A university information science laboratory studies how visitors find their way in museums. It needs a powered platform that one person rides standing up. The platform either takes the rider to an exhibit by itself or follows the rider's hand. Galleries leave little room to turn, so it must move forwards, sideways and diagonally, and turn on the spot. It runs indoors on dry, level floors and short ramps.

The rider enters from one side and is guarded all round. Both the rider and a bystander must be able to stop it, without relying on software. Researchers will often move the equipment aboard.

It must carry instruments already chosen: five laser scanners (56 × 56 × 80 mm), three tag antennas (220 × 218 mm), a floor-tag reader and a tablet (248 × 158 × 26 mm).

Two are needed each year, the first soon. This is a premium instrument, but money spent on tooling is wasted. The maker has a general machine, sheet-metal, welding, wood and printing shop, with outside suppliers for castings, mouldings, heat treatment, coatings and electronics.

| Need | Target or limit |
|---|---|
| Rider | 80 kg; 1,200 N proof load on the floor |
| Supply | 24 V, at most 900 W |
| Speed | at least 0.9 m/s |
| Ramp | start and hold on 5° |
| Stop with power lost | within 1 m, without tipping |
| Width × length × height | at most 750 × 950 × 1,500 mm |
| Empty mass | at most 85 kg |
| Standing floor | at least 450 × 300 mm, at most 80 mm high |
| Clear way in | at least 300 mm |
| Ground clearance | at least 45 mm |
| Guard | at least 800 mm high; 400 N outward at the top, 300 N outward at the shin, 400 N down |
| Each handhold | 250 N |
| Top of display support | 150 N |
| Running time | 1 hour |

---

## What the gallery asks of the chassis

I expect an empty mass of about 96 kg, so the loads use that figure. With the proof load, each wheel carries (96 × 9.81 + 1,200) / 4 = 535 N if the floor is flat.

With an 80 kg rider, a 5° ramp takes 176 × 9.81 × sin 5° = 150 N. Accelerating at 0.5 m/s² adds 88 N, and rolling drag of about 3% adds 52 N. The total is 290 N, or 6.0 N m at each 165 mm wheel, before rotor inertia.

## Four choices that set the layout

| Taken | Rejected | Why it loses |
|---|---|---|
| Four Mecanum wheels, 466 mm track, 550 mm wheelbase | Three omni wheels in the same footprint | The support edge is 143 mm from the triangle's centroid, against 233 mm to the side with four |
| | Four steered wheels | Four more actuators, with drivers and cables |
| Gearhead above the wheel, with a belt | Gearhead on the axle | Its 122 mm high case would hang 21.5 mm above the floor |
| Sunken foot well | Deck above the wheels | The rider would stand at 200 mm; the limit is 80 mm |
| Slotted aluminium profile | Welded 20 × 2 mm steel tube | 1.13 kg/m against 0.47 kg/m, and new equipment needs new holes |

## Power beside the rider's legs

Each wheel has an upright 200 W motor and a 25:1 right-angle gearhead. They give 0.64 × 25 × 0.75 = 12 N m, twice the ramp load, and 21.6 N m at peak. At 3,000 rpm the wheel turns at 120 rpm, or 1.04 m/s.

Four motors at their 18 A peak would draw 72 A through the 60 A fuse. Full motor load, with about 100 W of electronics, would take 4 × 10 × 24 + 100 = 1,060 W. Each driver is therefore set to draw at most 7 A from the supply. That leaves 12 × 7 / 10 = 8.4 N m at full speed, against 6.0 on the ramp. Starting takes little power, so it keeps the full torque.

Two 22-tooth pulleys and a 70-tooth, 8 mm pitch belt bridge the 192 mm to the axle. The gearhead slides ±3 mm in the drive plate's slots. A jack screw sets the tension and four M8 screws clamp it.

Peak belt pull is 21.6 / 0.028 = 771 N. It hangs outside the bearings, so the nearer one sees 771 × 147.5 / 117 = 972 N before belt preload. Wheel load and a 262 N side push add about 535 / 2 + 262 × 82.5 / 117 = 452 N. A 6002 bearing is rated about 2.8 kN at rest. The two outer rings stand against opposite shoulders because the rollers push sideways both ways.

## Rollers that carry a whole wheel

Each wheel has eight rollers at 45°, split around a central lug. Floor contact reaches 41 mm from the roller's middle, and the tyre ends at 43 mm, so the next roller takes over in time.

A half roller can carry the full 535 N. With the load at its inner edge, one needle bearing takes 535 × 32.8 / 21.6 = 812 N from the weight alone, against a rating of 5.3 kN. With the load at the tip, the 10 mm pin sees 535 × 31.4 / 98 = 171 MPa at its root, and a peak push of 371 N along the roller adds about 371 × 11.7 / 98 = 44 MPa. The needles run directly on the pin, so it is case-hardened steel.

## Standing below axle height

The well hangs on two 20 × 40 mm cross members and passes between the axles. Its mat is 512 × 342 mm and lies 68 mm above the floor.

The deck beside the well is only 57 mm wide. Upright side rails carry the bending there: 600 N × 105 mm / 2 = 31.5 N m each, or about 14 MPa.

The wheel modules are bolted hard under the deck. Twist in the open frame has to keep all four wheels down, which saves four suspensions but suits only level floors.

## A guard that opens

The left side is a gate, hinged outside the rear post so that it takes none of the 340 mm between the posts. A latch bar drops behind two catches by its own weight. Lifting it 8 mm clears the 6 mm teeth.

Padded top plates join the posts across the front and rear. The front plate is also tied to the mast, and stays tie the rear posts to the equipment rack.

The hand grips sit on 22 mm aluminium stubs. At 250 N a stub sees 250 × 142 / 1,045 = 34 MPa beside its flange.

The sill under the gate is about 210 mm high. Against a fall, a grab handle stands on the inner face of the front gate post, 750 mm above the floor, and a non-slip tread lies on the deck between the posts. The handle takes nothing from the way in.

## Stops, batteries and leads

One stop button is in front of the rider and another is on the rack for a bystander. Both are in series with the contactor and brake supply, without software. A hold-to-run button and a gate switch feed the run relay in the same chain.

Two 12 V, 20 Ah lead batteries give 480 Wh. They are easy to buy and charge, but weigh 11.8 kg.

Drivers, fuses and the controller board share the rack plate. The loom runs round the well on the fixed side, away from the rider's step. The gate's leads hang in a loop at its hinge.

## Making two a year

| Pieces | Material | Process and what it asks |
|---|---|---|
| Frame rails | 6063-T6 | Sawn, most drilled in jigs; most joints screw into tapped cores |
| Deck, top and equipment plates | 6061-T6 | Laser-cut flat; fine and tapped holes drilled |
| Fork and drive plates | 6061-T6 | Laser blank; bearing seat bored, guard holes tapped |
| Hubs; lugs | 6061-T6; 7075-T6 | Turned, broached and indexed; milled |
| Roller pins | 16MnCr5 | Turned, hardened and ground |
| Half rollers | TPU on 6061-T6 | Moulded on turned cores in one cavity |
| Axles, output shafts | C45 | Turned, keyed and ground |
| Well, tablet tray | 5052-H32 | Laser-cut and folded, corners left open |
| Splices, gussets, belt guards | Stainless 304 | Laser-cut, folded where needed |
| Grips, stubs | 6061-T6 | Turned, then milled |
| Mats; pads; battery holders | Rubber; foam; acetal | Cut flat |

Apart from drilling jigs, the roller mould is the one dedicated tool. It is justified by 128 identical half rollers a year. Motors, gearheads, belts, bearings, instruments, switches, the grab handle and the tread are bought.

## Building and servicing

1. Join the base rails, hang the well, and add the deck, posts, rack, tread and grab handle.
2. Build each wheel in its fork on the bench and lift the module through the deck from below.
3. Add gearhead, motor, output shaft and belt, then tension the belt.
4. Fit batteries, rack equipment, side instruments, gate, mast and guard.
5. Fit display and handles, lay the leads, and test with the wheels raised.

The belt guard's screws are reached from the side, and the guard lifts off upward with the batteries in place. A release switch lifts the brakes so that the vehicle can be pushed while switched off.

## Check against the brief

The sprung wheel mounts, the lighter battery, the lighter geared motors, the 6.5 A limit and the tied-back gate leads called for below aren't in the model that follows; the wheel mounts, the empty mass and the guard's joints must be settled before its release.

| Target | Verdict |
|---|---|
| Rider and proof load | To be tested. Rail stress is low, but if a wheel lifts, a roller pin can see 2 × 171 + 44 = 386 MPa before its notch, so its strength must be worked out |
| 24 V, 900 W | Not shown, with the drivers limited to 7 A each and a freshly charged battery at up to 28 V: 4 × 7 × 28 + 100 = 884 W leaves only 16 W for converter losses and error in the 100 W. The limit must come down to 6.5 A, which gives 828 W and still 7.8 N m. The ramp needs about half the full motor load: 480 + 100 = 580 W |
| 0.9 m/s | Met forwards by calculation: 1.04 m/s. Missed sideways, where the controller limits it to 0.5 m/s. Gear friction and drag can raise the braking from 1.7 to (303 / 0.75 + 52) / 176 = 2.6 m/s², close to tipping at about 3, so the limit should rise to 0.9 m/s only once a sideways stop at that speed passes its test on the final wheel mounts |
| 5° ramp | Forces met by calculation: 12 N m against 6.0 to start; 303 N of braking against 150 N to hold. Missed where the ramp is met at an angle, as that can lift a wheel. Only two wheels then brake in a straight line, so the modules need sprung mounts, whose travel and stiffness have to be worked out, with the belts' jack screws moved from the deck to the modules, at some cost in weight, unless the frame is shown to twist enough |
| Stop in 1 m, no tipping | To be tested. 303 / 176 = 1.7 m/s² gives 0.32 m before rotor inertia, but down the ramp (303 − 150) / 176 = 0.87 m/s² gives 0.62 m, so that inertia and the brakes' delay must be worked out; sideways tipping is estimated at about 3 m/s² |
| Size | Met: 678 × 847 × 1,360 mm |
| 85 kg | Missed: about 96 kg, of which geared motors are 25 kg. A lithium iron phosphate battery of about 5 kg, if it can give the full 900 W, would save 7 kg, for a higher price and another charger; lighter geared motors must save the other 4 kg and whatever sprung mounts add |
| Standing floor | Met: 512 × 342 mm, 68 mm high, with 310 mm between the deck's edges above it |
| Way in | Met between the posts: 340 mm. Not shown where the gate's leads hang, as about 310 mm leaves little for slack; they must be tied back clear of the way |
| Ground clearance | Met for the body: 52 mm under the lower pulleys. The rollers' steel end washers pass only about 1.3 mm above the floor; to be tested under load, and made smaller if they touch |
| Guard | Height met: 893 mm at its lowest, 825 mm above the mat. Loads to be tested |
| Handholds, display support | To be tested as assemblies |
| One hour | To be tested; 480 Wh, of which lead gives about 60% in an hour, against roughly 200 W on the level |
| All directions; instruments | Motion to be tested; all instruments have mounts |
| Stops without software | Provided in the wiring; to be tested |
| Two a year; cost | One dedicated mould; not costed, and delivery times for the first are still to be asked |

Two weak spots remain:
- The rider steps over a sill about 210 mm high to reach the low floor. The grab handle and the tread make a fall less likely, but the step stays, and the laboratory has yet to say whether its riders can manage it.
- The posts are only 20 mm wide across the vehicle, so the guard depends on its ties to mast and rack. The joints there and at the posts' feet must be worked out for the 400 N before release.

design.py (build123d, millimetres) builds the pieces and their assembly, and ends with product, the parts list, where each made piece names the folder of its shop programs. Part 1 of 4:

FILE: design.py
"""Rideable omnidirectional research platform: four Mecanum wheels under a frame of slotted aluminium profile."""
import math
from collections import defaultdict
from functools import cache, partial
from itertools import chain
from typing import NamedTuple

from build123d import *


# ---------------------------------------------------------------- standard sizes
PITCH = {3: 0.5, 4: 0.7, 5: 0.8, 6: 1, 8: 1.25, 10: 1.5, 30: 1.5}
TAP_DRILL = {3: 2.5, 4: 3.3, 5: 4.2, 6: 5, 8: 6.8}
CLEARANCE = {3: 3.4, 4: 4.5, 5: 5.5, 6: 6.6, 8: 9}
CAP_HEAD = {3: (5.5, 2.5), 4: (7, 3), 5: (8.5, 4), 6: (10, 5), 8: (13, 6)}  # ISO 4762: head, key
BUTTON_HEAD = {3: (5.7, 2), 4: (7.6, 2.5), 5: (9.5, 3), 6: (10.5, 4), 8: (14, 5)}  # ISO 7380: head, key
SUNK_KEY, SUNK_HEAD = {3: 2, 4: 2.5, 5: 3, 6: 4}, 2.24  # ISO 10642: key, head over thread
HEX_HEAD = {5: (8, 3.5), 6: (10, 4), 8: (13, 5.3)}  # ISO 4017: flats, height
BEARINGS = {"6002": (15, 32, 9, 20.4, 25.5)}  # bore, outside, width, inner ring, outer ring's bore
NEEDLE_BORE, CUP_OUTSIDE, CUP_L, CUP_WALL, CUP_SINK = 10, 14, 10, 0.5, 0.2  # needle bearing HK1010, and how far it lies under the face
USB_SHELL, USB_GRIP, PORT_PITCH = (4.5, 12, 12), (8, 16, 28), 12  # USB-A plug, on edge
PRESS, SLIP, LEAD = 0.02, 0.03, 0.5  # interference, play of a push fit, lead-in chamfer
RING_FIT = 0.01  # interference under a bearing ring
PIN_PRESS, DOWEL_PRESS = 0.04, 0.03  # interference of a roller pin in its lug, and of a hinge dowel in its hole
WASHER_T, THICK_WASHER_T = 1, 4
DEEPER = 1  # a countersunk screw over a hammer nut lies so far under the face, and takes the whole nut
# 20 series profile, slot 6
BAR, BAR_EDGE, CORE_D, WEB = 20, 1.5, 4.2, 1.5
SLOT_W, SLOT_LIP, SLOT_ROOM, SLOT_DEPTH = 6.2, 1.6, 11, 6.1
CORE_TAP = 17  # depth of the M5 thread in a profile's end
BRACKET, BRACKET_W, BRACKET_T, BRACKET_HOLE = 20, 17, 3, 12

# ---------------------------------------------------------------- wheels
TRACK, WHEELBASE, WHEEL_R = 466, 550, 82.5
ROLLERS, ROLLER_ANGLE, ROLLER_R, ROLLER_START, ROLLER_TIP = 8, 45, 17.5, 5, 43
ROLLER_CIRCLE = WHEEL_R - ROLLER_R
THRUST_D, THRUST_T, END_PLAY, END_WASHER_T = 18, 1, 0.2, 1.6  # a thrust washer at each end of a half roller
PIN_SEAT_D, PIN_HEAD_D, PIN_HEAD_L, PIN_FILLET, PIN_TAP = 12, 14, 3, 0.5, 10
PIN_END = ROLLER_TIP + THRUST_T + END_PLAY
CORE_ROOT_D, CORE_LAND, SKIRT_BORE = 25, 13, 19  # roller core
CORE_GROOVES, CORE_GROOVE_W = [(18, 21), (28, 19)], 3  # start and diameter; they key the tyre
HUB_D, HUB_W, HUB_SEAT = 86, 40, 39
LUG_T, LUG_W, LUG_BLEND, BOSS_D, BOSS_END = 8, 22, 1, 18, 10  # the bosses lie inside the rollers
FOOT_L, FOOT_W, FOOT_T, FOOT_SCREW, FOOT_PLAY = 46, 2 * BOSS_END, 6, 17, 0.1
LUG_EYE = ROLLER_CIRCLE - HUB_SEAT

# ---------------------------------------------------------------- drive module: x outward from the wheel's middle
AXLE_D, SLEEVE_D, FORK_IN, FORK_T, FORK_W, FORK_R = 15, 20, 54, 12, 120, 30
FORK_OUT = FORK_IN + FORK_T
FORK_KNEE, SHOULDER_D = 155, 27  # where the plates begin to taper; hole behind the bearing
JOURNAL_END = FORK_IN + BEARINGS["6002"][2]
KEY_B, KEY_SINK, KEY_RISE, HUB_KEY_L, PULLEY_KEY_L = 5, 3, 2.3, 32, 20  # DIN 6885 for a 15 mm shaft
BELT_X, BELT_W, BELT_PITCH, BELT_TEETH, PULLEY_TEETH = -89, 20, 8, 70, 22  # HTD 8M
BELT_BACK, BELT_LAND, BELT_TOOTH = 1.55, 0.69, [(0.96, 3.17), (1.77, 2.61), (2.37, 1.56), (2.7, 0)]
PULLEY_R = PULLEY_TEETH * BELT_PITCH / (2 * math.pi)
PULLEY_W, PULLEY_FLANGE, PULLEY_FLANGE_T = 25, 61, 1.5
PULLEY_FACE, PULLEY_BACK = BELT_X + PULLEY_W / 2, BELT_X - PULLEY_W / 2
STUD_D, STUD_END, RELIEF_D, RELIEF_W = 10, -119, 7.7, 3  # threaded end of axle and output shaft
SEAT_END = PULLEY_BACK + 0.5
BELT_CENTRES = (BELT_TEETH - PULLEY_TEETH) * BELT_PITCH / 2
OUTPUT_Z = WHEEL_R + BELT_CENTRES
WHEEL_PHASE = 360 / PULLEY_TEETH
GEAR_W, GEAR_L, GEAR_H, GEAR_RATIO, SPACER_T = 96, 110, 122, 25, 12
GEAR_X = SPACER_T - FORK_IN + GEAR_W / 2
GEAR_BOLTS = [(y, z) for y in (-42, 42) for z in (-46, 46)]
GEAR_STEPS, GEAR_NECK, GEAR_ADAPTER = [(92, 101), (94, 134)], (86, 202), 212  # width and top, above the output
HOLLOW_D, HOLLOW_OUT, HOLLOW_L, OUTPUT_COLLAR, OUTPUT_TAP = 20, 34, 100, 25, 20
OUTPUT_KEY_B, OUTPUT_KEY_L, OUTPUT_KEY_SINK = 6, 32, 3.5  # DIN 6885 for a 20 mm shaft
OUTPUT_SHOULDER, OUTPUT_END = GEAR_X - HOLLOW_L / 2, GEAR_X + HOLLOW_L / 2 - 1
TENSION, SHAFT_WAY = 3, 38  # the gearhead slides up or down to set the belt; opening for the output shaft
MOTOR_W, MOTOR_FLANGE, MOTOR_BODY, MOTOR_H, MOTOR_CAP, MOTOR_PCD, MOTOR_SHAFT = 100, 10, 117, 152, 82, 115, 14
MOTOR_GLANDS = [(-60, 62), (-54, 138)]  # power, encoder
MOTOR_BOLTS = [(a * MOTOR_PCD / math.sqrt(8), b * MOTOR_PCD / math.sqrt(8)) for a in (-1, 1) for b in (-1, 1)]
MOTOR_TORQUE, MOTOR_RPM, EFFICIENCY = 0.64, 3000, 0.75  # 200 W
BRAKE_TORQUE = 0.25
GLAND_L = 22
CAP_D, CAP_TOP_D, CAP_H, CAP_WALL, CAP_SPIGOT, CAP_SPIGOT_H = 66, 60, 36, 3, 54, 8
CAP_PLAY, CAP_SET_SCREW = 0.1, 6  # the cap slides on by hand; a set screw from below holds it
# Each module is bolted hard under the deck. The twist of the open frame keeps all four wheels on a level floor
BRIDGE_W, BRIDGE_T, BRIDGE_Y, BRIDGE_CLIP, BRIDGE_SCREWS, MOUNT_X, MOUNT_Y = 40, 12, 55, 14, (41, 53), 34, 66
FORK_WINDOW, FORK_WINDOW_R = [(16, 36), (40, 90)], 8  # half width and height over the axle
JACK_X, JACK_L, JACK_NUT = -34, 20, 3  # a screw under the gearhead lifts it to tension the belt, and keeps it there
GUARD_X, GUARD_DEPTH, GUARD_W, GUARD_Z, GUARD_T, GUARD_POST = -122, 45, 104, (205, 324), 1, (42, 262)

# ---------------------------------------------------------------- base
DECK, DECK_T, DECK_W, DECK_FRONT, DECK_REAR, DECK_R = 200, 6, 634, -430, 390, 80
DECK_UNDER = DECK - DECK_T
BRIDGE_Z = DECK_UNDER - BRIDGE_T / 2
OPENING, BELT_WINDOWS = (520, 310), [(-70, -50, 128), (-147, -50, 74)]  # from, to, length
BASE_Z = DECK_UNDER - BAR  # middle of the upright 20 x 40 rails
CROSS_Y = 170
WELL_W, WELL_Z, WELL_T, WELL_BEND, WELL_SIDE, WELL_SCREW = 540, 60, 5, 7, 90, 225
WELL_L, WELL_H = 2 * (CROSS_Y + BAR / 2 + WELL_T), DECK_UNDER - 1 - WELL_Z
MAT_T, DECK_SCREW_X = 3, 205
LOOM_X, LOOM_Y, LOOM_ROOM = OPENING[0] / 2 + 4, OPENING[1] / 2 + 4, (27, 34)  # inner edges and section of the cable run round the well
CLIP_LEGS, CLIP_H, CLIP_T = (4, 12), 40, 10
BUMPER_D, BUMPER_GAP, BUMPER_TIE_X, BUMPER_TIE_W = 26, 170, 205, 4
READER, READER_Y, READER_SCREW, READER_SOCKET = (156, 54, 26), -398, 50, (16, 6, 11)

# ---------------------------------------------------------------- frame
POST_X, POST_Y, POST_TOP = 294, 190, 893
MAST_X, MAST_Y, MAST_TOP, LEAN, UPPER_L = 70, -365, 1085, 15, 277
RUNG_L = 2 * MAST_X - BAR
LOW_RAIL_Z, SCANNER_RAIL_Z, MID_RUNG_Z = 322, 522, 742
SPLICE_LEG, SPLICE_T, SPLICE_HOLES = 41, 3, (14, 32)
KNEE_T, KNEE_LEGS, KNEE_HIGH = 3, (69, 68), (15, 58)  # gussets between the mast rails
TOP_T, RING_FRONT, RING_REAR, RING_X, RING_R, RING_D, RING_START, RING_FLAT = 6, 415, 375, 298, 110, 48, 214, 140
RING_BAND, RING_KNEE, TAB_END, TAB_IN = 50, (240, 190), 140, 278
TOP_Z = POST_TOP + TOP_T
ARM_PAD_FROM, ARM_PAD_W, ARM_PAD_T, ARM_PAD_L = (254, 196), 26, 20, 188
TIE_W, TIE_T, TIE_ANGLES, TIE_MIDDLE = 7, 1, (33, 80), 6
SENSOR_BAR_L, SHELF_T, SHELF_TONGUE, SHELF_SCREW = 216, 5, (-36, 56, 50), 20
STACK_X, STACK_Y, STACK_BOX, STACK_POSTS, STACK_H, COVER = 14, -340, (50, 36, 20), (-22, 45), 45, (78, 40, 3)
RACK_X, RACK_Y, RACK_TOP, RACK_RUNGS, STAY_Z = 160, POST_Y + BAR / 2, 1030, (445, 760, 1020), 780  # top
RACK_PLATE, RACK_PLATE_Z, RACK_SCREW_Z = (340, 240, 5), 570, 100
BACK_PAD = (280, 20, 20)
RING_STAYS = [(-130, 339), (130, 339)]  # under the bow of the rear ring
MAST_HOLE, MAST_HOLE_PITCH, MAST_HOLES = 700, 45, (0, 1, 2, 3, 7)  # spare fixing holes in the mast rails
GATE_Y, GATE_SWING, GATE_BOTTOM, POST_FACE = 154, 110, LOW_RAIL_Z - BAR / 2, POST_X + BAR / 2
SIDE_LEVELS = (LOW_RAIL_Z, SCANNER_RAIL_Z, POST_TOP - BAR / 2)
PIVOT = Vector(POST_FACE + BAR / 2, POST_Y)
ARM_T, ARM_L, ARM_EYE, ARM_SCREWS, HEEL, HINGE_PLAY = 15, 77, 9, (GATE_Y, 122), (12, 19), 0.5
DOWEL_D, DOWEL_L, DOWEL_OUT = 6, 24, 10
BUSH_D, BUSH_L, BUSH_FLANGE, BUSH_FLANGE_T = 10, 10, 14, 2
# The hinge blocks take the pull of the gate's open stop, and are screwed through the post from inside
HINGE_RISE, HINGE_TAP = ARM_T / 2 + BUSH_FLANGE_T + BAR / 2, 16
HINGE_LEVELS = (SIDE_LEVELS[0] + HINGE_RISE + HINGE_PLAY, SIDE_LEVELS[-1] - HINGE_RISE)
# The latch bar's two fingers ride up the catches' ramps and drop behind their teeth by its weight
LATCH_T, LATCH_W, LATCH_STEM, LATCH_TRAVEL, LATCH_PLAY, LATCH_RING = 4, 24, 12, 8, 0.25, (32, 20, 918)
FINGERS, FINGER_H, GUIDE_UP = [(350, 54), (879, 36)], 20, 4  # lower edge, and reach from the stile's middle
GUIDE_D, GUIDE_FLANGE, GUIDE_L = 12, 20, 7
CATCH_T, CATCH_H, CATCH_TOOTH, CATCH_LAND, CATCH_RAMP, CATCH_GAP, CATCH_SCREWS = 15, 28, 6, 7, 30, 0.5, (9, 21)
GATE_SWITCH, GATE_SWITCH_GAP, GATE_SWITCH_SCREWS = (16, 40, 8), 1, (14, 32)  # it sees the lower finger only when that is home
GRAB_D, GRAB_REACH, GRAB_LEG, GRAB_BEND, GRAB_FOOT, GRAB_SCREW, GRAB_Z = 18, 47, 75, 20, (36, 7, 20), 91, 750  # handle on the inner face of the front gate post
SILL_TREAD = (40, 300, 1)

# ---------------------------------------------------------------- handlebar, display, sensors
STUB_D, STUB_Z, STUB_Y, STUB_IN = 22, 1048, MAST_Y + BAR, 10
STUB_FLANGE, STUB_FLANGE_T, STUB_BLEND, STUB_SCREW = 62, 8, 3, 22  # four screws hold its flange to the mast
GRIP_X, GRIP_D, GRIP_H, GRIP_LOW, GRIP_DEPTH, GRIP_SINK = 233, 38, 112, 29, 60, 7
GRIP_THREAD, GRIP_TAP, CONTROL_THREAD, CONTROL_DEPTH = 30, 16, 10, 20  # M30 x 1.5 for the push controls
STUB_L = GRIP_X + STUB_IN - MAST_X - BAR / 2
HEAD_PLATE, HEAD_SCREW = (246, 40, 2), 20
TRAY_W, TRAY_Z, TRAY_T, TRAY_LIP, TRAY_CORNER, TRAY_WINDOW = 256, (51, 226), 2, 20, 14, (-92, 78, 88, 169)
TABLET, TABLET_Z, TABLET_SCREW_Z = (248, 158, 26), 134, (72, 196)
HANGER, HANGER_X, HANGER_Z, HANGER_HOLES = (50, 38, 8), 74, 233, (20, 13)
PANEL, PANEL_T, PANEL_FIX = (220, 218), 4, (MAST_X, (SCANNER_RAIL_Z - LOW_RAIL_Z) / 2)
PANEL_Z = (SCANNER_RAIL_Z + LOW_RAIL_Z) / 2
PANEL_PITCH, PANEL_EDGE, PANEL_TOP_SCREW = 27, 103, (61, 100)
PANEL_SCREWS = [(s * x, z) for s in (-1, 1) for x, z in [PANEL_TOP_SCREW] + [(PANEL_EDGE, k * PANEL_PITCH) for k in range(-3, 4)]]
RADOME, RADOME_H, RADOME_DROP, ANTENNA_FLANGE = 188, 19, 7, 2
SCANNER_W, SCANNER_H, SCANNER_RING, SCANNER_SCREW, SCANNER_Y, SCANNER_OUT = 56, 80, (50, 58, 7), 20, 100, 3
PERCH_L, PERCH_T, PERCH_SCREW = 78, 5, 33
FENDER = (72, 14, 25)
CAMERA_X, HEADSET_X, HEADSET_YAW, HEADSET_HANG = 180, 148, 48, 11.77
ADAPTERS = {"Power adapter": (1, (16, 34, 16), 170), "Serial adapter": (-1, (18, 68, 16), 140)}  # side, size, its socket's height on the tray
ADAPTER_NOSE, BARREL, TABLET_USB_Z = 10, (5.5, 9), 180  # 5.5 mm barrel plug
HUBS = {"Mast hub": ((64, 30, 20), 4), "Nose hub": ((64, 30, 20), 4), "Rack hub": ((110, 30, 20), 7)}  # size, ports
NOSE_HUB_Z, RACK_HUB_AT, FUSE_BLOCK_X, FUSE_BLOCK, OUTLETS = 450, (-53, 620), 95, (100, 30, 20), 8
STOP_BRACKET, STOP_BEND, STOP_CORNER, STOP_Z, STOP_OUT, STOP_SCREWS = (160, 72, 40, 3), 4, 20, 914, 46, (15, 32)  # the rider's stop button, behind the camera

# ---------------------------------------------------------------- electrics
BATTERY, BATTERY_Y, BATTERY_POLES = (181, 77, 167), 282, (78, 26)
CRADLE_RIM, CRADLE_T, CRADLE_PLAY, CLAMP_X, CLAMP_W, CLAMP_T = 16, 10, 0.5, -20, 30, 8
CLAMP_Y, ROD_L, BATTERY_Z = BATTERY[1] + CRADLE_RIM / 2, 195, DECK + MAT_T
DRIVER, DRIVER_X, DRIVER_Z = (66, 92, 32), (-108, -36, 36, 108), 58  # on the rack plate, from its middle
UNIT_Z = -62
UNITS = {  # size, place along the rack plate, terminals
    "Branch fuses": ((36, 80, 30), -134, {"drives in": (-9, -32), "return": (9, -32), "logic in": (9, -16), "converter": (-9, 0), "board": (9, 0),
                                          **{f"drive {k}": (9 * (-1) ** (k + 1), 32 - 16 * (k // 2)) for k in range(4)}}),
    "Contactor": ((38, 56, 44), -92, {"in": (9, 20), "out": (-9, 20), "tap": (9, 2), "coil": (0, -20)}),
    "Main fuse": ((36, 64, 30), -50, {"in": (-9, -20), "return": (9, -20), "release": (-9, 0), "return out": (9, 0), "out": (-9, 20), "charge": (9, 20)}),
    "Converter": ((44, 64, 26), -5, {"in": (-9, -20), "tablet": (-9, 20), "sensors": (9, 20)}),
}
EAR, EAR_T = 12, 3  # fixing ears of the bought boxes
BOARD, BOARD_CORNER, BOARD_AT, BOARD_EDGE, BOARD_POST = (130, 100, 1.6), 2, (87, -64), 5, 10
BOARD_HOLES = [(a * (BOARD[0] / 2 - BOARD_EDGE), b * (BOARD[1] / 2 - BOARD_EDGE)) for a in (-1, 1) for b in (-1, 1)]
BOARD_PLUGS = {**{name: (12 * k - 48, -42) for k, name in enumerate(("supply", "coil", "brake 0", "brake 1", "brake 2", "brake 3", "rear stop", "rider stop", "run"))},
               "release": (-46, 42), "gate": (-28, 42), "bus": (-8, 42), "stick": (20, 42), "link": (44, 42)}
SWITCH_PLATE, SWITCH_Y, ISOLATOR_X, RELEASE_X, CHARGE_X, SWITCH_SCREW, PANEL_HOLE = (210, 74, 5), 40, -68, 48, 85, (-35, 35), 22.3

X, Y, Z = Vector(1, 0, 0), Vector(0, 1, 0), Vector(0, 0, 1)
SIDES = (-1, 1)
ON_BASE = (Align.CENTER, Align.CENTER, Align.MIN)
HANGING = (Align.CENTER, Align.CENTER, Align.MAX)
ALONG_X = (0, 90, 0)


# ================================================================ holes
class Bore(NamedTuple):
    """A hole from a face: d to depth, with a thread of size tap to tap_depth, or a countersink."""
    at: tuple
    along: Vector
    d: float
    depth: float
    tap: float = 0
    tap_depth: float = 0
    sink: float = 0
    ream: bool = False


def clear(at, along, m, depth):
    return Bore(at, along, CLEARANCE[m], depth)


def sunk(at, along, m, depth, deeper=0):
    return Bore(at, along, CLEARANCE[m], depth, sink=SUNK_HEAD * m + 2 * deeper)


def tapped(at, along, m, depth):
    return Bore(at, along, TAP_DRILL[m], depth, m, depth)


def blind(at, along, m, depth):
    return Bore(at, along, TAP_DRILL[m], depth + 3 * PITCH[m], m, depth)


def drill(bores):
    """Takes the holes out of the part that is being built."""
    for bore in bores:
        with Locations(Plane(bore.at, z_dir=-bore.along)):
            Cylinder(bore.d / 2, bore.depth, align=HANGING, mode=Mode.SUBTRACT)
            if bore.tap:
                Cylinder(bore.tap / 2, bore.tap_depth, align=HANGING, mode=Mode.SUBTRACT)
            if bore.sink:
                Cone(bore.d / 2, bore.sink / 2, (bore.sink - bore.d) / 2, align=HANGING, mode=Mode.SUBTRACT)


def threads_of(bores):
    return [{"male": False, "d": b.tap, "pitch": PITCH[b.tap], "from": list(b.at), "to": list(Vector(b.at) + b.along * b.tap_depth)} for b in bores if b.tap]


def turned(outline):
    """The half section through (radius, z) corners, ready to revolve about z."""
    with BuildSketch(Plane.XZ) as half:
        Polygon(*outline, align=None)
    return half.sketch


# ================================================================ slotted profile
def slot_corners(centre, normal):
    """One T-slot's corners, anticlockwise, in the face that looks along normal from a core."""
    flank = BAR / 2 - WEB / math.sqrt(2)
    half = [(SLOT_W / 2, 0), (SLOT_W / 2, SLOT_LIP), (SLOT_ROOM / 2, SLOT_LIP), (SLOT_ROOM / 2, flank - SLOT_ROOM / 2), (flank - SLOT_DEPTH, SLOT_DEPTH)]
    nx, ny = normal
    return [(nx * (BAR / 2 - d) - ny * u, centre + ny * (BAR / 2 - d) + nx * u) for u, d in [(-u, d) for u, d in half] + half[::-1]]


def cores(cells):
    return [(k - (cells - 1) / 2) * BAR for k in range(cells)]


@cache
def profile_section(cells):
    """20 x 20 (one cell) or 20 x 40 (two cells), long side along y."""
    ys, a, b = cores(cells), BAR / 2, cells * BAR / 2
    outline = [(a, -b), *(p for y in ys for p in slot_corners(y, (1, 0))), (a, b), *slot_corners(ys[-1], (0, 1)),
               (-a, b), *(p for y in ys[::-1] for p in slot_corners(y, (-1, 0))), (-a, -b), *slot_corners(ys[0], (0, -1))]
    with BuildSketch() as section:
        Polygon(*outline, align=None)
        fillet([v for v in section.vertices() if abs(v.X) > a - 0.01 and abs(v.Y) > b - 0.01], BAR_EDGE)
        with Locations(*[(0, y) for y in ys]):
            Circle(CORE_D / 2, mode=Mode.SUBTRACT)
        if cells == 2:
            flank, neck = a - WEB / math.sqrt(2), a - SLOT_ROOM / 2 - WEB
            quarter = [(a - SLOT_LIP, neck), (flank - neck, neck), (flank - SLOT_DEPTH, SLOT_DEPTH)]
            half = [(x, -y) for x, y in quarter[::-1]] + quarter
            Polygon(*half, *[(-x, -y) for x, y in half], align=None, mode=Mode.SUBTRACT)
    return section.sketch


class Rail(NamedTuple):
    """A length of profile along z from 0; the lower end may be bevelled."""
    cells: int
    length: float
    bores: list = []
    bevel: float = 0


def end_taps(cells, *ends):
    return [Bore((0, y, z), -Z if z else Z, CORE_D, CORE_TAP + 3, 5, CORE_TAP) for z in ends for y in cores(cells)]


def across(y, z, m=5):
    return clear((-BAR / 2, y, z), X, m, BAR)


def edgeways(cells, z, m=5):
    return clear((0, -cells * BAR / 2, z), Y, m, cells * BAR)


SIDE_L, CROSS_L, POST_L = 2 * (POST_Y + BAR), 2 * POST_X - BAR, POST_TOP - DECK
BEARER_L, FIXED_L, GATE_L = -MAST_Y - WELL_L / 2, 2 * (POST_Y - BAR), 2 * GATE_Y - BAR
RACK_RUNG_L, STAY_L = 2 * RACK_X - BAR, POST_X - RACK_X - BAR
STUB_FIXINGS = [(y, s * STUB_SCREW) for y in cores(2) for s in SIDES]
MITRE = BAR / 2 * math.tan(math.radians(LEAN))
RAILS = {
    "Side rail": Rail(2, SIDE_L, [across(y, SIDE_L / 2 + s * CROSS_Y) for s in SIDES for y in cores(2)] + [edgeways(2, SIDE_L / 2 + s * POST_Y + y) for s in SIDES for y in cores(2)]),
    "Cross member": Rail(2, CROSS_L, end_taps(2, 0, CROSS_L) + [across(y, CROSS_L / 2 + s * MAST_X) for s in SIDES for y in cores(2)]),
    "Bearer": Rail(2, BEARER_L, end_taps(2, 0) + [edgeways(2, BEARER_L - BAR + y) for y in cores(2)]),
    "Post": Rail(2, POST_L, end_taps(2, 0, POST_L) + [edgeways(2, z - DECK) for z in (LOW_RAIL_Z, SCANNER_RAIL_Z)] + [across(BAR / 2, STAY_Z - DECK)]
                 + [across(y, z - DECK) for z in HINGE_LEVELS for y in cores(2)]),
    "Mast rail": Rail(2, MAST_TOP - DECK, end_taps(2, 0) + [across(y, STUB_Z + z - DECK) for y, z in STUB_FIXINGS]
                      + [edgeways(2, MAST_HOLE + k * MAST_HOLE_PITCH - DECK, 4) for k in MAST_HOLES]),
    "Mast rung": Rail(2, RUNG_L),
    "Display rail": Rail(1, UPPER_L + MITRE, [edgeways(1, MITRE + z, 3) for z in TABLET_SCREW_Z], LEAN),
    "Head rung": Rail(1, RUNG_L),
    "Sensor bar": Rail(1, SENSOR_BAR_L, [across(0, SENSOR_BAR_L / 2 + s * MAST_X) for s in SIDES]),
    "Rack rail": Rail(1, RACK_TOP - DECK, end_taps(1, 0) + [across(0, z - DECK) for z in (*RACK_RUNGS, STAY_Z)]),
    "Rack rung": Rail(1, RACK_RUNG_L, end_taps(1, 0, RACK_RUNG_L)),
    "Rack stay": Rail(1, STAY_L, end_taps(1, 0, STAY_L)),
    "Fixed rail": Rail(1, FIXED_L, end_taps(1, 0, FIXED_L)),
    "Gate rail": Rail(1, GATE_L, end_taps(1, 0, GATE_L)),
    "Gate stile": Rail(1, POST_TOP - GATE_BOTTOM, [edgeways(1, z - GATE_BOTTOM) for z in SIDE_LEVELS]),
    "Ring stay": Rail(1, POST_L, end_taps(1, 0, POST_L)),
}


def sawn_rail(name):
    rail = RAILS[name]
    with BuildPart() as part:
        extrude(profile_section(rail.cells), amount=rail.length, dir=Z)
        if rail.bevel:
            extrude(profile_section(rail.cells), amount=BAR, dir=-Z)
            split(bisect_by=Plane.XY.rotated((-rail.bevel, 0, 0)), keep=Keep.TOP)
        drill(rail.bores)
    return part.part


def make_side_rail():
    return sawn_rail("Side rail")


def make_cross_member():
    return sawn_rail("Cross member")


def make_bearer():
    return sawn_rail("Bearer")


def make_post():
    return sawn_rail("Post")


def make_mast_rail():
    return sawn_rail("Mast rail")


def make_mast_rung():
    return sawn_rail("Mast rung")


def make_display_rail():
    return sawn_rail("Display rail")


def make_head_rung():
    return sawn_rail("Head rung")


def make_sensor_bar():
    return sawn_rail("Sensor bar")


def make_rack_rail():
    return sawn_rail("Rack rail")


def make_rack_rung():
    return sawn_rail("Rack rung")


def make_rack_stay():
    return sawn_rail("Rack stay")


def make_fixed_rail():
    return sawn_rail("Fixed rail")


def make_gate_rail():
    return sawn_rail("Gate rail")


def make_gate_stile():
    return sawn_rail("Gate stile")


def make_ring_stay():
    return sawn_rail("Ring stay")


# ================================================================ Mecanum wheel
def roller_point(turn):
    """(radius, place along the pin) at which a roller meets the floor once the wheel has turned so far."""
    t, slant = math.radians(turn), math.radians(ROLLER_ANGLE)
    reach = WHEEL_R - ROLLER_CIRCLE / math.cos(t)
    return reach * math.hypot(math.cos(t), math.sin(t) * math.cos(slant)), ROLLER_CIRCLE * math.tan(t) / math.sin(slant) + reach * math.sin(t) * math.sin(slant)


def crown_radius():
    """The arc that keeps the wheel round."""
    r, s = roller_point(180 / ROLLERS)
    return (s ** 2 + (ROLLER_R - r) ** 2) / (2 * (ROLLER_R - r))


def tread(s):
    return ROLLER_R - crown_radius() + math.sqrt(crown_radius() ** 2 - s ** 2)


CORE_OUTLINE = [(CORE_ROOT_D / 2, ROLLER_START), (CORE_ROOT_D / 2, CORE_LAND), (THRUST_D / 2, ROLLER_TIP)]
CORE_BORE, SKIRT_END = CUP_OUTSIDE - PRESS, BOSS_END + THRUST_T


def core_section():
    """Half of a roller core, as if it were solid."""
    with BuildSketch() as half:
        Polygon((0, ROLLER_START), *CORE_OUTLINE, (0, ROLLER_TIP), align=None)
        for start, d in CORE_GROOVES:
            with Locations((d / 2, start)):
                Rectangle(CORE_ROOT_D, CORE_GROOVE_W, align=Align.MIN, mode=Mode.SUBTRACT)
    return half.sketch


def make_roller_tyre():
    """Polyurethane, 90 Shore A, moulded on the primed core."""
    section = core_section()
    with BuildPart() as tyre:
        with BuildSketch(Plane.XZ):
            with BuildLine():
                middle = (ROLLER_START + ROLLER_TIP) / 2
                ThreePointArc(*[(tread(s), s) for s in (ROLLER_START, middle, ROLLER_TIP)])
                Polyline((tread(ROLLER_TIP), ROLLER_TIP), (0, ROLLER_TIP), (0, ROLLER_START), (tread(ROLLER_START), ROLLER_START))
            make_face()
            add(section, mode=Mode.SUBTRACT)
        revolve(axis=Axis.Z)
    return tyre.part


def make_roller_core():
    section, r, edge = core_section(), CORE_BORE / 2, 0.3
    with BuildPart() as core:
        with BuildSketch(Plane.XZ):
            add(section)
            Polygon((0, ROLLER_START), (SKIRT_BORE / 2, ROLLER_START), (SKIRT_BORE / 2, SKIRT_END), (r + edge, SKIRT_END), (r, SKIRT_END + edge),
                    (r, ROLLER_TIP - edge), (r + edge, ROLLER_TIP), (0, ROLLER_TIP), align=None, mode=Mode.SUBTRACT)
        revolve(axis=Axis.Z)
    return core.part


PIN_D, PIN_STEP = NEEDLE_BORE - 0.005, BOSS_END - PIN_FILLET  # h6: the rollers slide on by hand
PIN_SHOULDER = PIN_STEP - PIN_HEAD_L
PIN_BORES = [blind((0, 0, s * PIN_END), -s * Z, 6, PIN_TAP) for s in SIDES]


def make_roller_pin():
    """Hardened and ground; it is pressed into the lug up to its shoulder."""
    r, seat, edge = PIN_D / 2, (PIN_SEAT_D + PIN_PRESS) / 2, 0.3
    arm = [(r, PIN_STEP), (r, PIN_END - edge), (r - edge, PIN_END), (0, PIN_END)]
    middle = [(seat - edge, -PIN_STEP), (seat, 1 - PIN_STEP), (seat, PIN_SHOULDER), (PIN_HEAD_D / 2, PIN_SHOULDER), (PIN_HEAD_D / 2, PIN_STEP)]
    with BuildPart() as pin:
        with BuildSketch(Plane.XZ) as half:
            Polygon(*[(x, -z) for x, z in arm[::-1]], *middle, *arm, align=None)
            fillet([v for v in half.vertices() if abs(v.X - r) < 0.01 and abs(v.Y) < BOSS_END], PIN_FILLET)
        revolve(axis=Axis.Z)
        drill(PIN_BORES)
    return pin.part


LUG_BORES = [sunk((0, s * FOOT_SCREW, FOOT_T), -Z, 5, FOOT_T) for s in SIDES]
HEAD_ROOM, EYE_LEAD = PIN_HEAD_D + 0.2, 0.3


def make_roller_lug():
    """Its screws lie beside the pin, so that the pin is pressed in on the bench."""
    with BuildPart() as lug:
        with BuildSketch():
            SlotOverall(FOOT_L, FOOT_W, rotation=90)
        extrude(amount=FOOT_T)
        with BuildSketch(Plane.YZ):
            Rectangle(LUG_W, LUG_EYE, align=(Align.CENTER, Align.MIN))
            with Locations((0, LUG_EYE)):
                Circle(LUG_W / 2)
        extrude(amount=LUG_T / 2, both=True)
        with Locations((0, 0, LUG_EYE)):
            Cylinder(BOSS_D / 2, 2 * BOSS_END, rotation=ALONG_X)
        roots = [e for e in lug.edges() if abs(abs(e.center().X) - LUG_T / 2) < 0.01 and (e.is_closed or abs(e.center().Z - FOOT_T) < 0.01)]
        fillet(roots, LUG_BLEND)
        drill([Bore((BOSS_END, 0, LUG_EYE), -X, HEAD_ROOM, BOSS_END - PIN_SHOULDER),
               Bore((PIN_SHOULDER, 0, LUG_EYE), -X, PIN_SEAT_D, 2 * BOSS_END, sink=PIN_SEAT_D + 2 * EYE_LEAD), *LUG_BORES])
    return lug.part


def lug_seat(k, hand):
    """Where lug k stands on a hub: x along its pin, z outward."""
    slant = math.radians(ROLLER_ANGLE)
    return Rot(0, 0, k * 360 / ROLLERS) * Location(Plane((HUB_SEAT, 0, 0), x_dir=(0, -hand * math.sin(slant), math.cos(slant)), z_dir=X))


HUB_TAP, HUB_BORE = 12, AXLE_D + RING_FIT + SLIP  # it slides over the bearing seat


def wheel_hub(hand):
    with BuildPart() as hub:
        Cylinder(HUB_D / 2, HUB_W)
        Hole(HUB_BORE / 2)
        chamfer(hub.edges().filter_by(GeomType.CIRCLE), LEAD)
        Box(AXLE_D / 2 + KEY_RISE, KEY_B, HUB_W, align=(Align.MIN, Align.CENTER, Align.CENTER), mode=Mode.SUBTRACT)
        seats = [Plane(lug_seat(k, hand)) for k in range(ROLLERS)]
        with BuildSketch(*seats):
            SlotOverall(FOOT_L + FOOT_PLAY, FOOT_W + FOOT_PLAY, rotation=90)
        extrude(amount=FOOT_T, mode=Mode.SUBTRACT)
        drill([blind(seat.from_local_coords((0, s * FOOT_SCREW, 0)), -seat.z_dir, 5, HUB_TAP) for seat in seats for s in SIDES])
    return hub.part


def make_right_hub():
    return wheel_hub(1)


def make_left_hub():
    return wheel_hub(-1)


# ================================================================ drive module; shafts lie along z, which points outward
SEAT_D, PULLEY_SEAT_D, CENTRE_D = AXLE_D + RING_FIT, AXLE_D - 0.02, 3  # the pulleys slide off by hand
STUD_OUTLINE = [(0, STUD_END), (STUD_D / 2 - 1, STUD_END), (STUD_D / 2, STUD_END + 1), (STUD_D / 2, SEAT_END - RELIEF_W), (RELIEF_D / 2, SEAT_END - RELIEF_W),
                (RELIEF_D / 2, SEAT_END), (PULLEY_SEAT_D / 2 - LEAD, SEAT_END), (PULLEY_SEAT_D / 2, SEAT_END + LEAD)]
AXLE_KEYWAYS = [(0, HUB_KEY_L, KEY_B, AXLE_D / 2 - KEY_SINK), (BELT_X, PULLEY_KEY_L, KEY_B, AXLE_D / 2 - KEY_SINK)]  # middle, length, width, floor
OUTPUT_KEYWAYS = [(GEAR_X, OUTPUT_KEY_L, OUTPUT_KEY_B, HOLLOW_D / 2 - OUTPUT_KEY_SINK), AXLE_KEYWAYS[1]]
OUTPUT_BORE = blind((0, 0, OUTPUT_END), -Z, 8, OUTPUT_TAP)
SEAT_START = -JOURNAL_END - 2
AXLE_OUTLINE = STUD_OUTLINE + [(PULLEY_SEAT_D / 2, SEAT_START), (SEAT_D / 2, SEAT_START + LEAD), (SEAT_D / 2, HUB_W / 2), (SLEEVE_D / 2, HUB_W / 2), (SLEEVE_D / 2, FORK_IN), (SEAT_D / 2, FORK_IN),
                               (SEAT_D / 2, FORK_OUT + 1 - LEAD), (SEAT_D / 2 - LEAD, FORK_OUT + 1), (0, FORK_OUT + 1)]
OUTPUT_OUTLINE = STUD_OUTLINE + [(PULLEY_SEAT_D / 2, PULLEY_FACE), (OUTPUT_COLLAR / 2, PULLEY_FACE), (OUTPUT_COLLAR / 2, OUTPUT_SHOULDER), ((HOLLOW_D - SLIP) / 2, OUTPUT_SHOULDER),
                                 ((HOLLOW_D - SLIP) / 2, OUTPUT_END - LEAD), ((HOLLOW_D - SLIP) / 2 - LEAD, OUTPUT_END), (0, OUTPUT_END)]


def key_seat(middle, floor):
    return Plane((floor, 0, middle), x_dir=Z, z_dir=X)


def keyed_shaft(outline, keyways, centres, bores=()):
    with BuildPart() as shaft:
        revolve(turned(outline), Axis.Z)
        with Locations(*[Plane((0, 0, z), z_dir=Z * z) for z in centres]):
            Cone(0, CENTRE_D / 2, CENTRE_D / 2 / math.tan(math.radians(30)), align=HANGING, mode=Mode.SUBTRACT)
        for middle, length, width, floor in keyways:
            with BuildSketch(key_seat(middle, floor)):
                SlotOverall(length, width)
            extrude(amount=width, mode=Mode.SUBTRACT)
        drill(bores)
    return shaft.part


def make_axle():
    return keyed_shaft(AXLE_OUTLINE, AXLE_KEYWAYS, (STUD_END, AXLE_OUTLINE[-1][1]))


def make_output_shaft():
    return keyed_shaft(OUTPUT_OUTLINE, OUTPUT_KEYWAYS, [STUD_END], [OUTPUT_BORE])


SLEEVE_BORE, WHEEL_SLEEVE_L, PULLEY_SLEEVE_L = AXLE_D + 0.1, FORK_IN - HUB_W / 2, -PULLEY_FACE - JOURNAL_END


def sleeve(length):
    with BuildPart() as part:
        Cylinder(SLEEVE_D / 2, length, align=ON_BASE)
        Hole(SLEEVE_BORE / 2)
        chamfer(part.edges().filter_by(GeomType.CIRCLE), 0.3)
    return part.part


def make_wheel_sleeve():
    return sleeve(WHEEL_SLEEVE_L)


def make_pulley_sleeve():
    return sleeve(PULLEY_SLEEVE_L)


# Fork and drive plates: the axle at the origin, y up, the wheel on the side of z = FORK_T.
BRIDGE_HOLES = [clear((s * y, BRIDGE_Z - WHEEL_R, FORK_T), -Z, 6, FORK_T) for s in SIDES for y in BRIDGE_SCREWS]
GUARD_TAPS = [tapped((s * GUARD_POST[0], GUARD_POST[1] - WHEEL_R, 0), Z, 5, FORK_T) for s in SIDES]
BEARING_SEAT_D, BEARING_SEAT_L = BEARINGS["6002"][1] - RING_FIT, BEARINGS["6002"][2]


def fork_blank(top):
    """A plate that tapers to a round end about the axle."""
    knee = Vector(FORK_W / 2, FORK_KNEE - WHEEL_R)
    touch = Vector(FORK_R, 0).rotate(Axis.Z, math.degrees(math.atan2(knee.Y, knee.X) - math.acos(FORK_R / knee.length)))
    half = [(touch.X, touch.Y), (knee.X, knee.Y), (knee.X, top - WHEEL_R)]
    with BuildSketch() as blank:
        Polygon(*half, *[(-x, y) for x, y in half[::-1]], align=None)
        fillet(blank.vertices().group_by(Axis.Y)[-1], 3)
        Circle(FORK_R)
        Circle(SHOULDER_D / 2, mode=Mode.SUBTRACT)
        Polygon(*FORK_WINDOW, *[(-x, y) for x, y in FORK_WINDOW[::-1]], align=None, mode=Mode.SUBTRACT)
        fillet([v for v in blank.vertices() if (round(abs(v.X)), round(v.Y)) in FORK_WINDOW], FORK_WINDOW_R)
    return blank.sketch


def bearing_seat():
    r, floor = BEARING_SEAT_D / 2, FORK_T - BEARING_SEAT_L
    return turned([(0, floor), (r, floor), (r, FORK_T - LEAD), (r + LEAD, FORK_T), (0, FORK_T)])


def make_fork_plate():
    with BuildPart() as plate:
        extrude(fork_blank(DECK_UNDER), amount=FORK_T, dir=Z)
        revolve(bearing_seat(), Axis.Z, mode=Mode.SUBTRACT)
        drill(BRIDGE_HOLES)
    return plate.part


def make_drive_plate():
    with BuildPart() as plate:
        extrude(fork_blank(OUTPUT_Z + GEAR_H / 2 + 2), amount=FORK_T, dir=Z)
        revolve(bearing_seat(), Axis.Z, mode=Mode.SUBTRACT)
        with BuildSketch():
            with Locations((0, BELT_CENTRES)):
                Circle(SHAFT_WAY / 2)
                with Locations(*GEAR_BOLTS):
                    SlotCenterToCenter(2 * TENSION, CLEARANCE[8], rotation=90)
        extrude(amount=FORK_T, mode=Mode.SUBTRACT)
        drill(BRIDGE_HOLES + GUARD_TAPS)
    return plate.part


SPACER_HOLES = [clear((y, z, SPACER_T), -Z, 8, SPACER_T) for y, z in GEAR_BOLTS]


def make_gear_spacer():
    with BuildPart() as spacer:
        with BuildSketch():
            RectangleRounded(GEAR_L + 4, GEAR_H, 3)
            Circle(SHAFT_WAY / 2 + 12, mode=Mode.SUBTRACT)
        extrude(amount=SPACER_T)
        drill(SPACER_HOLES)
    return spacer.part


BRIDGE_TAPS = [blind((s * FORK_IN, y - BRIDGE_Y, 0), -s * X, 6, 10) for s in SIDES for y in BRIDGE_SCREWS]
MOUNT_TAPS = [tapped((s * MOUNT_X, MOUNT_Y - BRIDGE_Y, BRIDGE_T / 2), -Z, 6, BRIDGE_T) for s in SIDES]


def bridge_plan(stock=0):
    with BuildSketch() as plan:
        Rectangle(2 * (FORK_IN + stock), BRIDGE_W)
        chamfer(plan.vertices().group_by(Axis.Y)[-1], BRIDGE_CLIP + stock)
    return plan.sketch


def make_bridge():
    """It reaches out beyond the gearhead, where a key gets at its screws; its corners clear the side rail."""
    with BuildPart() as bridge:
        extrude(bridge_plan(), amount=BRIDGE_T / 2, both=True)
        drill(BRIDGE_TAPS + MOUNT_TAPS)
    return bridge.part


CAP_OUTLINE = [(CAP_D / 2, 0), (CAP_TOP_D / 2 + 0.3, CAP_H - 3), (CAP_TOP_D / 2 - 2.5, CAP_H)]
CAP_BORES = [tapped((-CAP_D / 2, 0, CAP_SPIGOT_H / 2), X, 3, CAP_SET_SCREW + 1)]


def make_shaft_cap():
    with BuildPart() as cap:
        bore = (CAP_SPIGOT + CAP_PLAY) / 2
        revolve(turned([(bore + 1, 0), *CAP_OUTLINE, (0, CAP_H), (0, CAP_H - CAP_WALL), (bore - 2, CAP_H - CAP_WALL), (bore, CAP_H - CAP_WALL - 2), (bore, 1)]), Axis.Z)
        drill(CAP_BORES)
    return cap.part


# ================================================================ folded sheet
class Fold(NamedTuple):
    """A flange that rises square from the base of a folded piece: the way it faces, its outer face from the middle, its height over all."""
    way: Vector
    outside: float
    height: float


def folded(x_range, y_range, t, radius, folds):
    """A flat base between the bends, with flanges as wide as the base."""
    with BuildPart() as sheet:
        with Locations((x_range[0], y_range[0], 0)):
            Box(x_range[1] - x_range[0], y_range[1] - y_range[0], t, align=Align.MIN)
        for way, outside, height in folds:
            low, high = y_range if way.X else x_range
            middle, start = (Y if way.X else X) * (low + high) / 2, outside - radius - t
            with BuildSketch(Plane(middle, x_dir=way, z_dir=way.cross(Z))):
                with Locations((start, radius + t)):
                    Circle(radius + t)
                    Circle(radius, mode=Mode.SUBTRACT)
                    Rectangle(radius + t, radius + t, align=(Align.MIN, Align.MAX), mode=Mode.INTERSECT)
                with Locations((outside, radius + t)):
                    Rectangle(t, height - radius - t, align=(Align.MAX, Align.MIN))
            extrude(amount=(high - low) / 2, both=True)
    return sheet.part


GUARD_BEND = 1.5
GUARD_FOLDS = [Fold(X, GUARD_W / 2, GUARD_DEPTH), Fold(-X, GUARD_W / 2, GUARD_DEPTH), Fold(Y, GUARD_Z[1] - GUARD_Z[0], GUARD_DEPTH)]
GUARD_BASE = ((-GUARD_W / 2 + GUARD_BEND + GUARD_T, GUARD_W / 2 - GUARD_BEND - GUARD_T), (0, GUARD_Z[1] - GUARD_Z[0] - GUARD_BEND - GUARD_T))
GUARD_HOLES = [clear((s * GUARD_POST[0], GUARD_POST[1] - GUARD_Z[0], 0), Z, 5, GUARD_T) for s in SIDES]


def make_belt_guard():
    with BuildPart() as guard:
        add(folded(*GUARD_BASE, GUARD_T, GUARD_BEND, GUARD_FOLDS))
        drill(GUARD_HOLES)
    return guard.part


WELL_FOLDS = [Fold(s * X, WELL_W / 2, WELL_SIDE) for s in SIDES] + [Fold(s * Y, WELL_L / 2, WELL_H) for s in SIDES]
WELL_BASE = tuple((-size / 2 + WELL_BEND + WELL_T, size / 2 - WELL_BEND - WELL_T) for size in (WELL_W, WELL_L))
WELL_FIXINGS = [(s * MAST_X, BASE_Z + z) for s in SIDES for z in cores(2)] + [(s * WELL_SCREW, BASE_Z - BAR / 2) for s in SIDES]
WELL_HOLES = [clear((x, s * WELL_L / 2, z - WELL_Z), -s * Y, 5, WELL_T) for s in SIDES for x, z in WELL_FIXINGS]


def make_foot_well():
    with BuildPart() as well:
        add(folded(*WELL_BASE, WELL_T, WELL_BEND, WELL_FOLDS))
        drill(WELL_HOLES)
    return well.part


TRAY_FOLDS = [Fold(-Y, -TRAY_Z[0], TRAY_LIP)]  # the sides stay open for the tablet's sockets
TRAY_BASE = ((-TRAY_W / 2, TRAY_W / 2), (TRAY_Z[0] + 2 * TRAY_T, TRAY_Z[1]))
TABLET_FIXINGS = [(s * MAST_X, z) for s in SIDES for z in TABLET_SCREW_Z]
TRAY_FIXINGS = [(s * HANGER_X + t * HANGER_HOLES[0], HANGER_Z - HANGER_HOLES[1]) for s in SIDES for t in SIDES]
TRAY_HOLES = [clear((x, y, 0), Z, 3, TRAY_T) for x, y in TABLET_FIXINGS] + [clear((x, y, 0), Z, 4, TRAY_T) for x, y in TRAY_FIXINGS]


def tray_cuts():
    """The window, and the two clipped corners."""
    x0, x1, y0, y1 = TRAY_WINDOW  # the tray's x runs against the product's
    with BuildSketch() as cuts:
        with Locations((-(x0 + x1) / 2, (y0 + y1) / 2)):
            RectangleRounded(x1 - x0, y1 - y0, 3)
        with Locations(*[(s * TRAY_W / 2, TRAY_Z[1]) for s in SIDES]):
            RegularPolygon(TRAY_CORNER, 4)
    return cuts.sketch


def make_tablet_tray():
    with BuildPart() as tray:
        add(folded(*TRAY_BASE, TRAY_T, TRAY_T, TRAY_FOLDS))
        extrude(tray_cuts(), amount=TRAY_T, mode=Mode.SUBTRACT)
        drill(TRAY_HOLES)
    return tray.part


STOP_W, STOP_L, STOP_H, STOP_T = STOP_BRACKET
STOP_FOLDS, STOP_BASE = [Fold(Y, 0, STOP_H)], ((-STOP_W / 2, STOP_W / 2), (-STOP_L, -STOP_BEND - STOP_T))
STOP_FIXINGS = [clear((s * MAST_X, 0, z), -Y, 5, STOP_T) for s in SIDES for z in STOP_SCREWS]
STOP_HOLES = STOP_FIXINGS + [Bore((STACK_X, -STOP_OUT, 0), Z, PANEL_HOLE, STOP_T)]


def stop_corners():
    """What is cut from the corners that face the rider."""
    with BuildSketch() as corners:
        with Locations((0, -STOP_L)):
            Rectangle(STOP_W, STOP_CORNER, align=(Align.CENTER, Align.MIN))
            RectangleRounded(STOP_W, STOP_L, STOP_CORNER, align=(Align.CENTER, Align.MIN), mode=Mode.SUBTRACT)
    return corners.sketch


def make_stop_bracket():
    """Upside down; its flange lies on the back of both mast rails."""
    with BuildPart() as bracket:
        add(folded(*STOP_BASE, STOP_T, STOP_BEND, STOP_FOLDS))
        extrude(stop_corners(), amount=STOP_T, dir=Z, mode=Mode.SUBTRACT)
        drill(STOP_HOLES)
    return bracket.part


SPLICE_BEND = 4
SPLICE_UPPER = Plane.XY.rotated((LEAN, 0, 0))
SPLICE_BORES = [clear((0, -s, 0), Z, 5, SPLICE_T) for s in SPLICE_HOLES] + [clear(SPLICE_UPPER.from_local_coords((0, s, 0)), SPLICE_UPPER.z_dir, 5, SPLICE_T) for s in SPLICE_HOLES]


def make_splice_plate():
    """Lies on the front of the mast at its knee: y up, z forward."""
    lean = math.radians(LEAN)
    tip, inner = Vector(math.cos(lean), math.sin(lean)) * SPLICE_LEG, Vector(-math.sin(lean), math.cos(lean)) * SPLICE_T
    with BuildPart() as splice:
        with BuildSketch(Plane.YZ) as side:
            Polygon((-SPLICE_LEG, 0), (0, 0), tip, tip + inner, (-SPLICE_T * math.tan(lean / 2), SPLICE_T), (-SPLICE_LEG, SPLICE_T), align=None)
            fillet(side.vertices().sort_by_distance((0, 0, 0))[0], SPLICE_BEND + SPLICE_T)
            fillet(side.vertices().sort_by_distance((0, SPLICE_T, 0))[0], SPLICE_BEND)
        extrude(amount=BAR / 2, both=True)
        drill(SPLICE_BORES)
    return splice.part


# ================================================================ flat plates, underside on z = 0
def plain_plate(length, width, t, corner, bores=(), middle=(0, 0)):
    with BuildPart() as plate:
        with BuildSketch():
            with Locations(middle):
                RectangleRounded(length, width, corner)
        extrude(amount=t)
        drill(bores)
    return plate.part


CORNERS = {"front right": (-1, -1), "front left": (1, -1), "rear right": (-1, 1), "rear left": (1, 1)}  # as the rider sees them
POST_CORES = [(s * POST_X, t * POST_Y + y) for s in SIDES for t in SIDES for y in cores(2)]
MAST_CORES = [(s * MAST_X, MAST_Y + BAR + y) for s in SIDES for y in cores(2)]
MOUNT_SPOTS = [(sx * TRACK / 2 + s * MOUNT_X, sy * WHEELBASE / 2 + t * MOUNT_Y) for sx, sy in CORNERS.values() for s in SIDES for t in SIDES]
DECK_FIXINGS = [(s * DECK_SCREW_X, t * CROSS_Y) for s in SIDES for t in SIDES]
BEARER_FIXINGS = [(x, -y) for x, y in MAST_CORES]
CLIP_SPOTS = [(Vector(-194, -LOOM_Y), -Y)] + [(Vector(-LOOM_X, s * 70), -X) for s in SIDES]  # inner edge of the loom, and the way outward
CLIP_SCREW = LOOM_ROOM[0] + CLIP_LEGS[1] / 2

DECK_BORES = ([clear((x, y, DECK_T), -Z, 5, DECK_T) for x, y in POST_CORES + MAST_CORES + RING_STAYS + [(s * RACK_X, RACK_Y) for s in SIDES]]
              + [clear((x, y, DECK_T), -Z, 6, DECK_T) for x, y in MOUNT_SPOTS]
              + [tapped((sx * (TRACK / 2 + JACK_X), sy * WHEELBASE / 2, DECK_T), -Z, 6, DECK_T) for sx, sy in CORNERS.values()]
              + [sunk((x, y, DECK_T), -Z, 5, DECK_T, DEEPER) for x, y in DECK_FIXINGS]
              + [sunk((x, y, DECK_T), -Z, 5, DECK_T) for x, y in BEARER_FIXINGS]
              + [tapped(tuple(at + out * CLIP_SCREW + Z * DECK_T), -Z, 4, DECK_T) for at, out in CLIP_SPOTS]
              + [sunk((s * READER_SCREW, READER_Y, DECK_T), -Z, 4, DECK_T) for s in SIDES]
              + [tapped((CLAMP_X, BATTERY_Y + s * CLAMP_Y, DECK_T), -Z, 6, DECK_T) for s in SIDES])
READER_WAY = (READER_SOCKET[0], -300, 25)  # hole for the floor reader's lead


def bumper_ties():
    """Where cable ties go round the bumper, in front and at the corners: x points outward, z along the bumper."""
    places = []
    for s in SIDES:
        out = Vector(s, -1).normalized()
        places += [Plane((s * BUMPER_TIE_X, DECK_FRONT, 0), x_dir=-Y, z_dir=X),
                   Plane(Vector(s * (DECK_W / 2 - DECK_R), DECK_FRONT + DECK_R) + out * DECK_R, x_dir=out, z_dir=out.cross(Z))]
    return places


def make_base_plate():
    slots = tie_slots(bumper_ties(), BUMPER_D)
    with BuildPart() as plate:
        with BuildSketch():
            with Locations((0, (DECK_FRONT + DECK_REAR) / 2)):
                RectangleRounded(DECK_W, DECK_REAR - DECK_FRONT, DECK_R)
            RectangleRounded(*OPENING, 20, mode=Mode.SUBTRACT)
            for inner, outer, length in BELT_WINDOWS:
                with Locations(*[(sx * (TRACK + inner + outer) / 2, sy * WHEELBASE / 2) for sx, sy in CORNERS.values()]):
                    RectangleRounded(outer - inner, length, 4, mode=Mode.SUBTRACT)
            with Locations(READER_WAY[:2]):
                Circle(READER_WAY[2] / 2, mode=Mode.SUBTRACT)
            add(slots, mode=Mode.SUBTRACT)
        extrude(amount=DECK_T)
        drill(DECK_BORES)
    return plate.part


CLIP_BORES = [clear((CLIP_SCREW, CLIP_H, CLIP_T / 2), -Y, 4, CLIP_H)]


def make_loom_clip():
    with BuildPart() as clip:
        with BuildSketch() as arch:
            with Locations((-CLIP_LEGS[0], 0)):
                Rectangle(LOOM_ROOM[0] + sum(CLIP_LEGS), CLIP_H, align=Align.MIN)
            fillet(arch.vertices().group_by(Axis.Y)[-1].sort_by(Axis.X)[0], 5)
            Rectangle(*LOOM_ROOM, align=Align.MIN, mode=Mode.SUBTRACT)
            fillet([v for v in arch.vertices() if abs(v.Y - LOOM_ROOM[1]) < 0.01], 2)
        extrude(amount=CLIP_T)
        drill(CLIP_BORES)
    return clip.part


def make_foot_mat():
    return plain_plate(2 * WELL_BASE[0][1] - 4, 2 * WELL_BASE[1][1] - 4, MAT_T, 10)


def tie_places(reach):
    """Where cable ties go round a ring pad: x points outward, z along the pad."""
    places = [Plane((s * TIE_MIDDLE, reach, 0), x_dir=Y, z_dir=X) for s in SIDES]
    for s in SIDES:
        for angle in TIE_ANGLES if s > 0 else [180 - a for a in TIE_ANGLES]:
            out = X.rotate(Axis.Z, angle)
            places.append(Plane(Vector(s * (RING_X - RING_R), reach - RING_R) + out * RING_R, x_dir=out, z_dir=out.cross(Z)))
    return places


def tie_slots(places, pad_d):
    """Openings by which the ties pass behind an edge pad."""
    with BuildSketch() as slots:
        with Locations(*[Location(tie.origin - tie.x_dir * (pad_d + TIE_T) / 2, math.degrees(math.atan2(tie.x_dir.Y, tie.x_dir.X))) for tie in places]):
            RectangleRounded(5, TIE_W + 1, 1)
    return slots.sketch


def top_blank(reach, fixed_side):
    """The horseshoe that lies on two posts, its bow toward +y; on the gate's side it ends flush with the post."""
    def half(s):
        end, out = (TAB_END, POST_FACE + 2) if s == fixed_side else (POST_Y - BAR, POST_FACE - 1)
        return [(s * x, y) for x, y in ((RING_FLAT, reach - RING_BAND), RING_KNEE, (TAB_IN, end), (out, end), (out, RING_START - 2), (RING_X, RING_START - 2), (RING_X, reach))]

    slots = tie_slots(tie_places(reach), RING_D)
    with BuildSketch() as blank:
        Polygon(*half(1), *half(-1)[::-1], align=None)
        fillet(blank.vertices().group_by(Axis.Y)[-1], RING_R)
        fillet([v for v in blank.vertices() if v.Y < RING_START - 20 or abs(v.X) > RING_X + 1], 4)
        add(slots, mode=Mode.SUBTRACT)
    return blank.sketch


def top_bores(fixed_side):
    return [clear((x, y, TOP_T), -Z, 5, TOP_T) for x, y in POST_CORES if y > 0] + [sunk((fixed_side * POST_X, GATE_Y, TOP_T), -Z, 5, TOP_T, DEEPER)]


BAR_FIXINGS = (-95, -40, 40, 95)
FRONT_TOP_BORES = top_bores(1) + [sunk((x, -MAST_Y + BAR / 2, 0), Z, 5, TOP_T, DEEPER) for x in BAR_FIXINGS]
REAR_TOP_BORES = top_bores(-1) + [clear((x, y, TOP_T), -Z, 5, TOP_T) for x, y in RING_STAYS]


def make_front_top_plate():
    with BuildPart() as plate:
        extrude(top_blank(RING_FRONT, 1), amount=TOP_T, dir=Z)
        drill(FRONT_TOP_BORES)
    return plate.part


def make_rear_top_plate():
    with BuildPart() as plate:
        extrude(top_blank(RING_REAR, -1), amount=TOP_T, dir=Z)
        drill(REAR_TOP_BORES)
    return plate.part


ARM_BORES = [clear((-BAR / 2, y - POST_Y, ARM_T / 2), X, 5, BAR) for y in ARM_SCREWS] + [Bore((0, 0, ARM_T), -Z, DOWEL_D - DOWEL_PRESS, ARM_T, ream=True)]


def make_hinge_arm():
    """About the pivot, x outward; its heel lies flat on the post when the gate is wide open."""
    side = BAR / 2
    heel = [tuple(Vector(x, y).rotate(Axis.Z, -GATE_SWING))[:2] for x, y in ((-side, HEEL[1]), (-side, HEEL[0]), (-ARM_EYE, 0))]
    with BuildPart() as arm:
        with BuildSketch() as plan:
            Polygon((-side, -ARM_L), (side, -ARM_L), (side, -BAR), *heel, (-ARM_EYE, 0), (-side, GATE_Y + side - POST_Y), align=None)
            fillet([v for v in plan.vertices() if v.X >= side], 1.5)
            Circle(ARM_EYE)
        extrude(amount=ARM_T, dir=Z)
        drill(ARM_BORES)
    return arm.part


HINGE_BORES = [Bore((-BAR / 2, y, 0), X, TAP_DRILL[5], BAR, 5, HINGE_TAP) for y in cores(2)] + [Bore((0, 0, BAR / 2), -Z, BUSH_D, BAR, ream=True)]
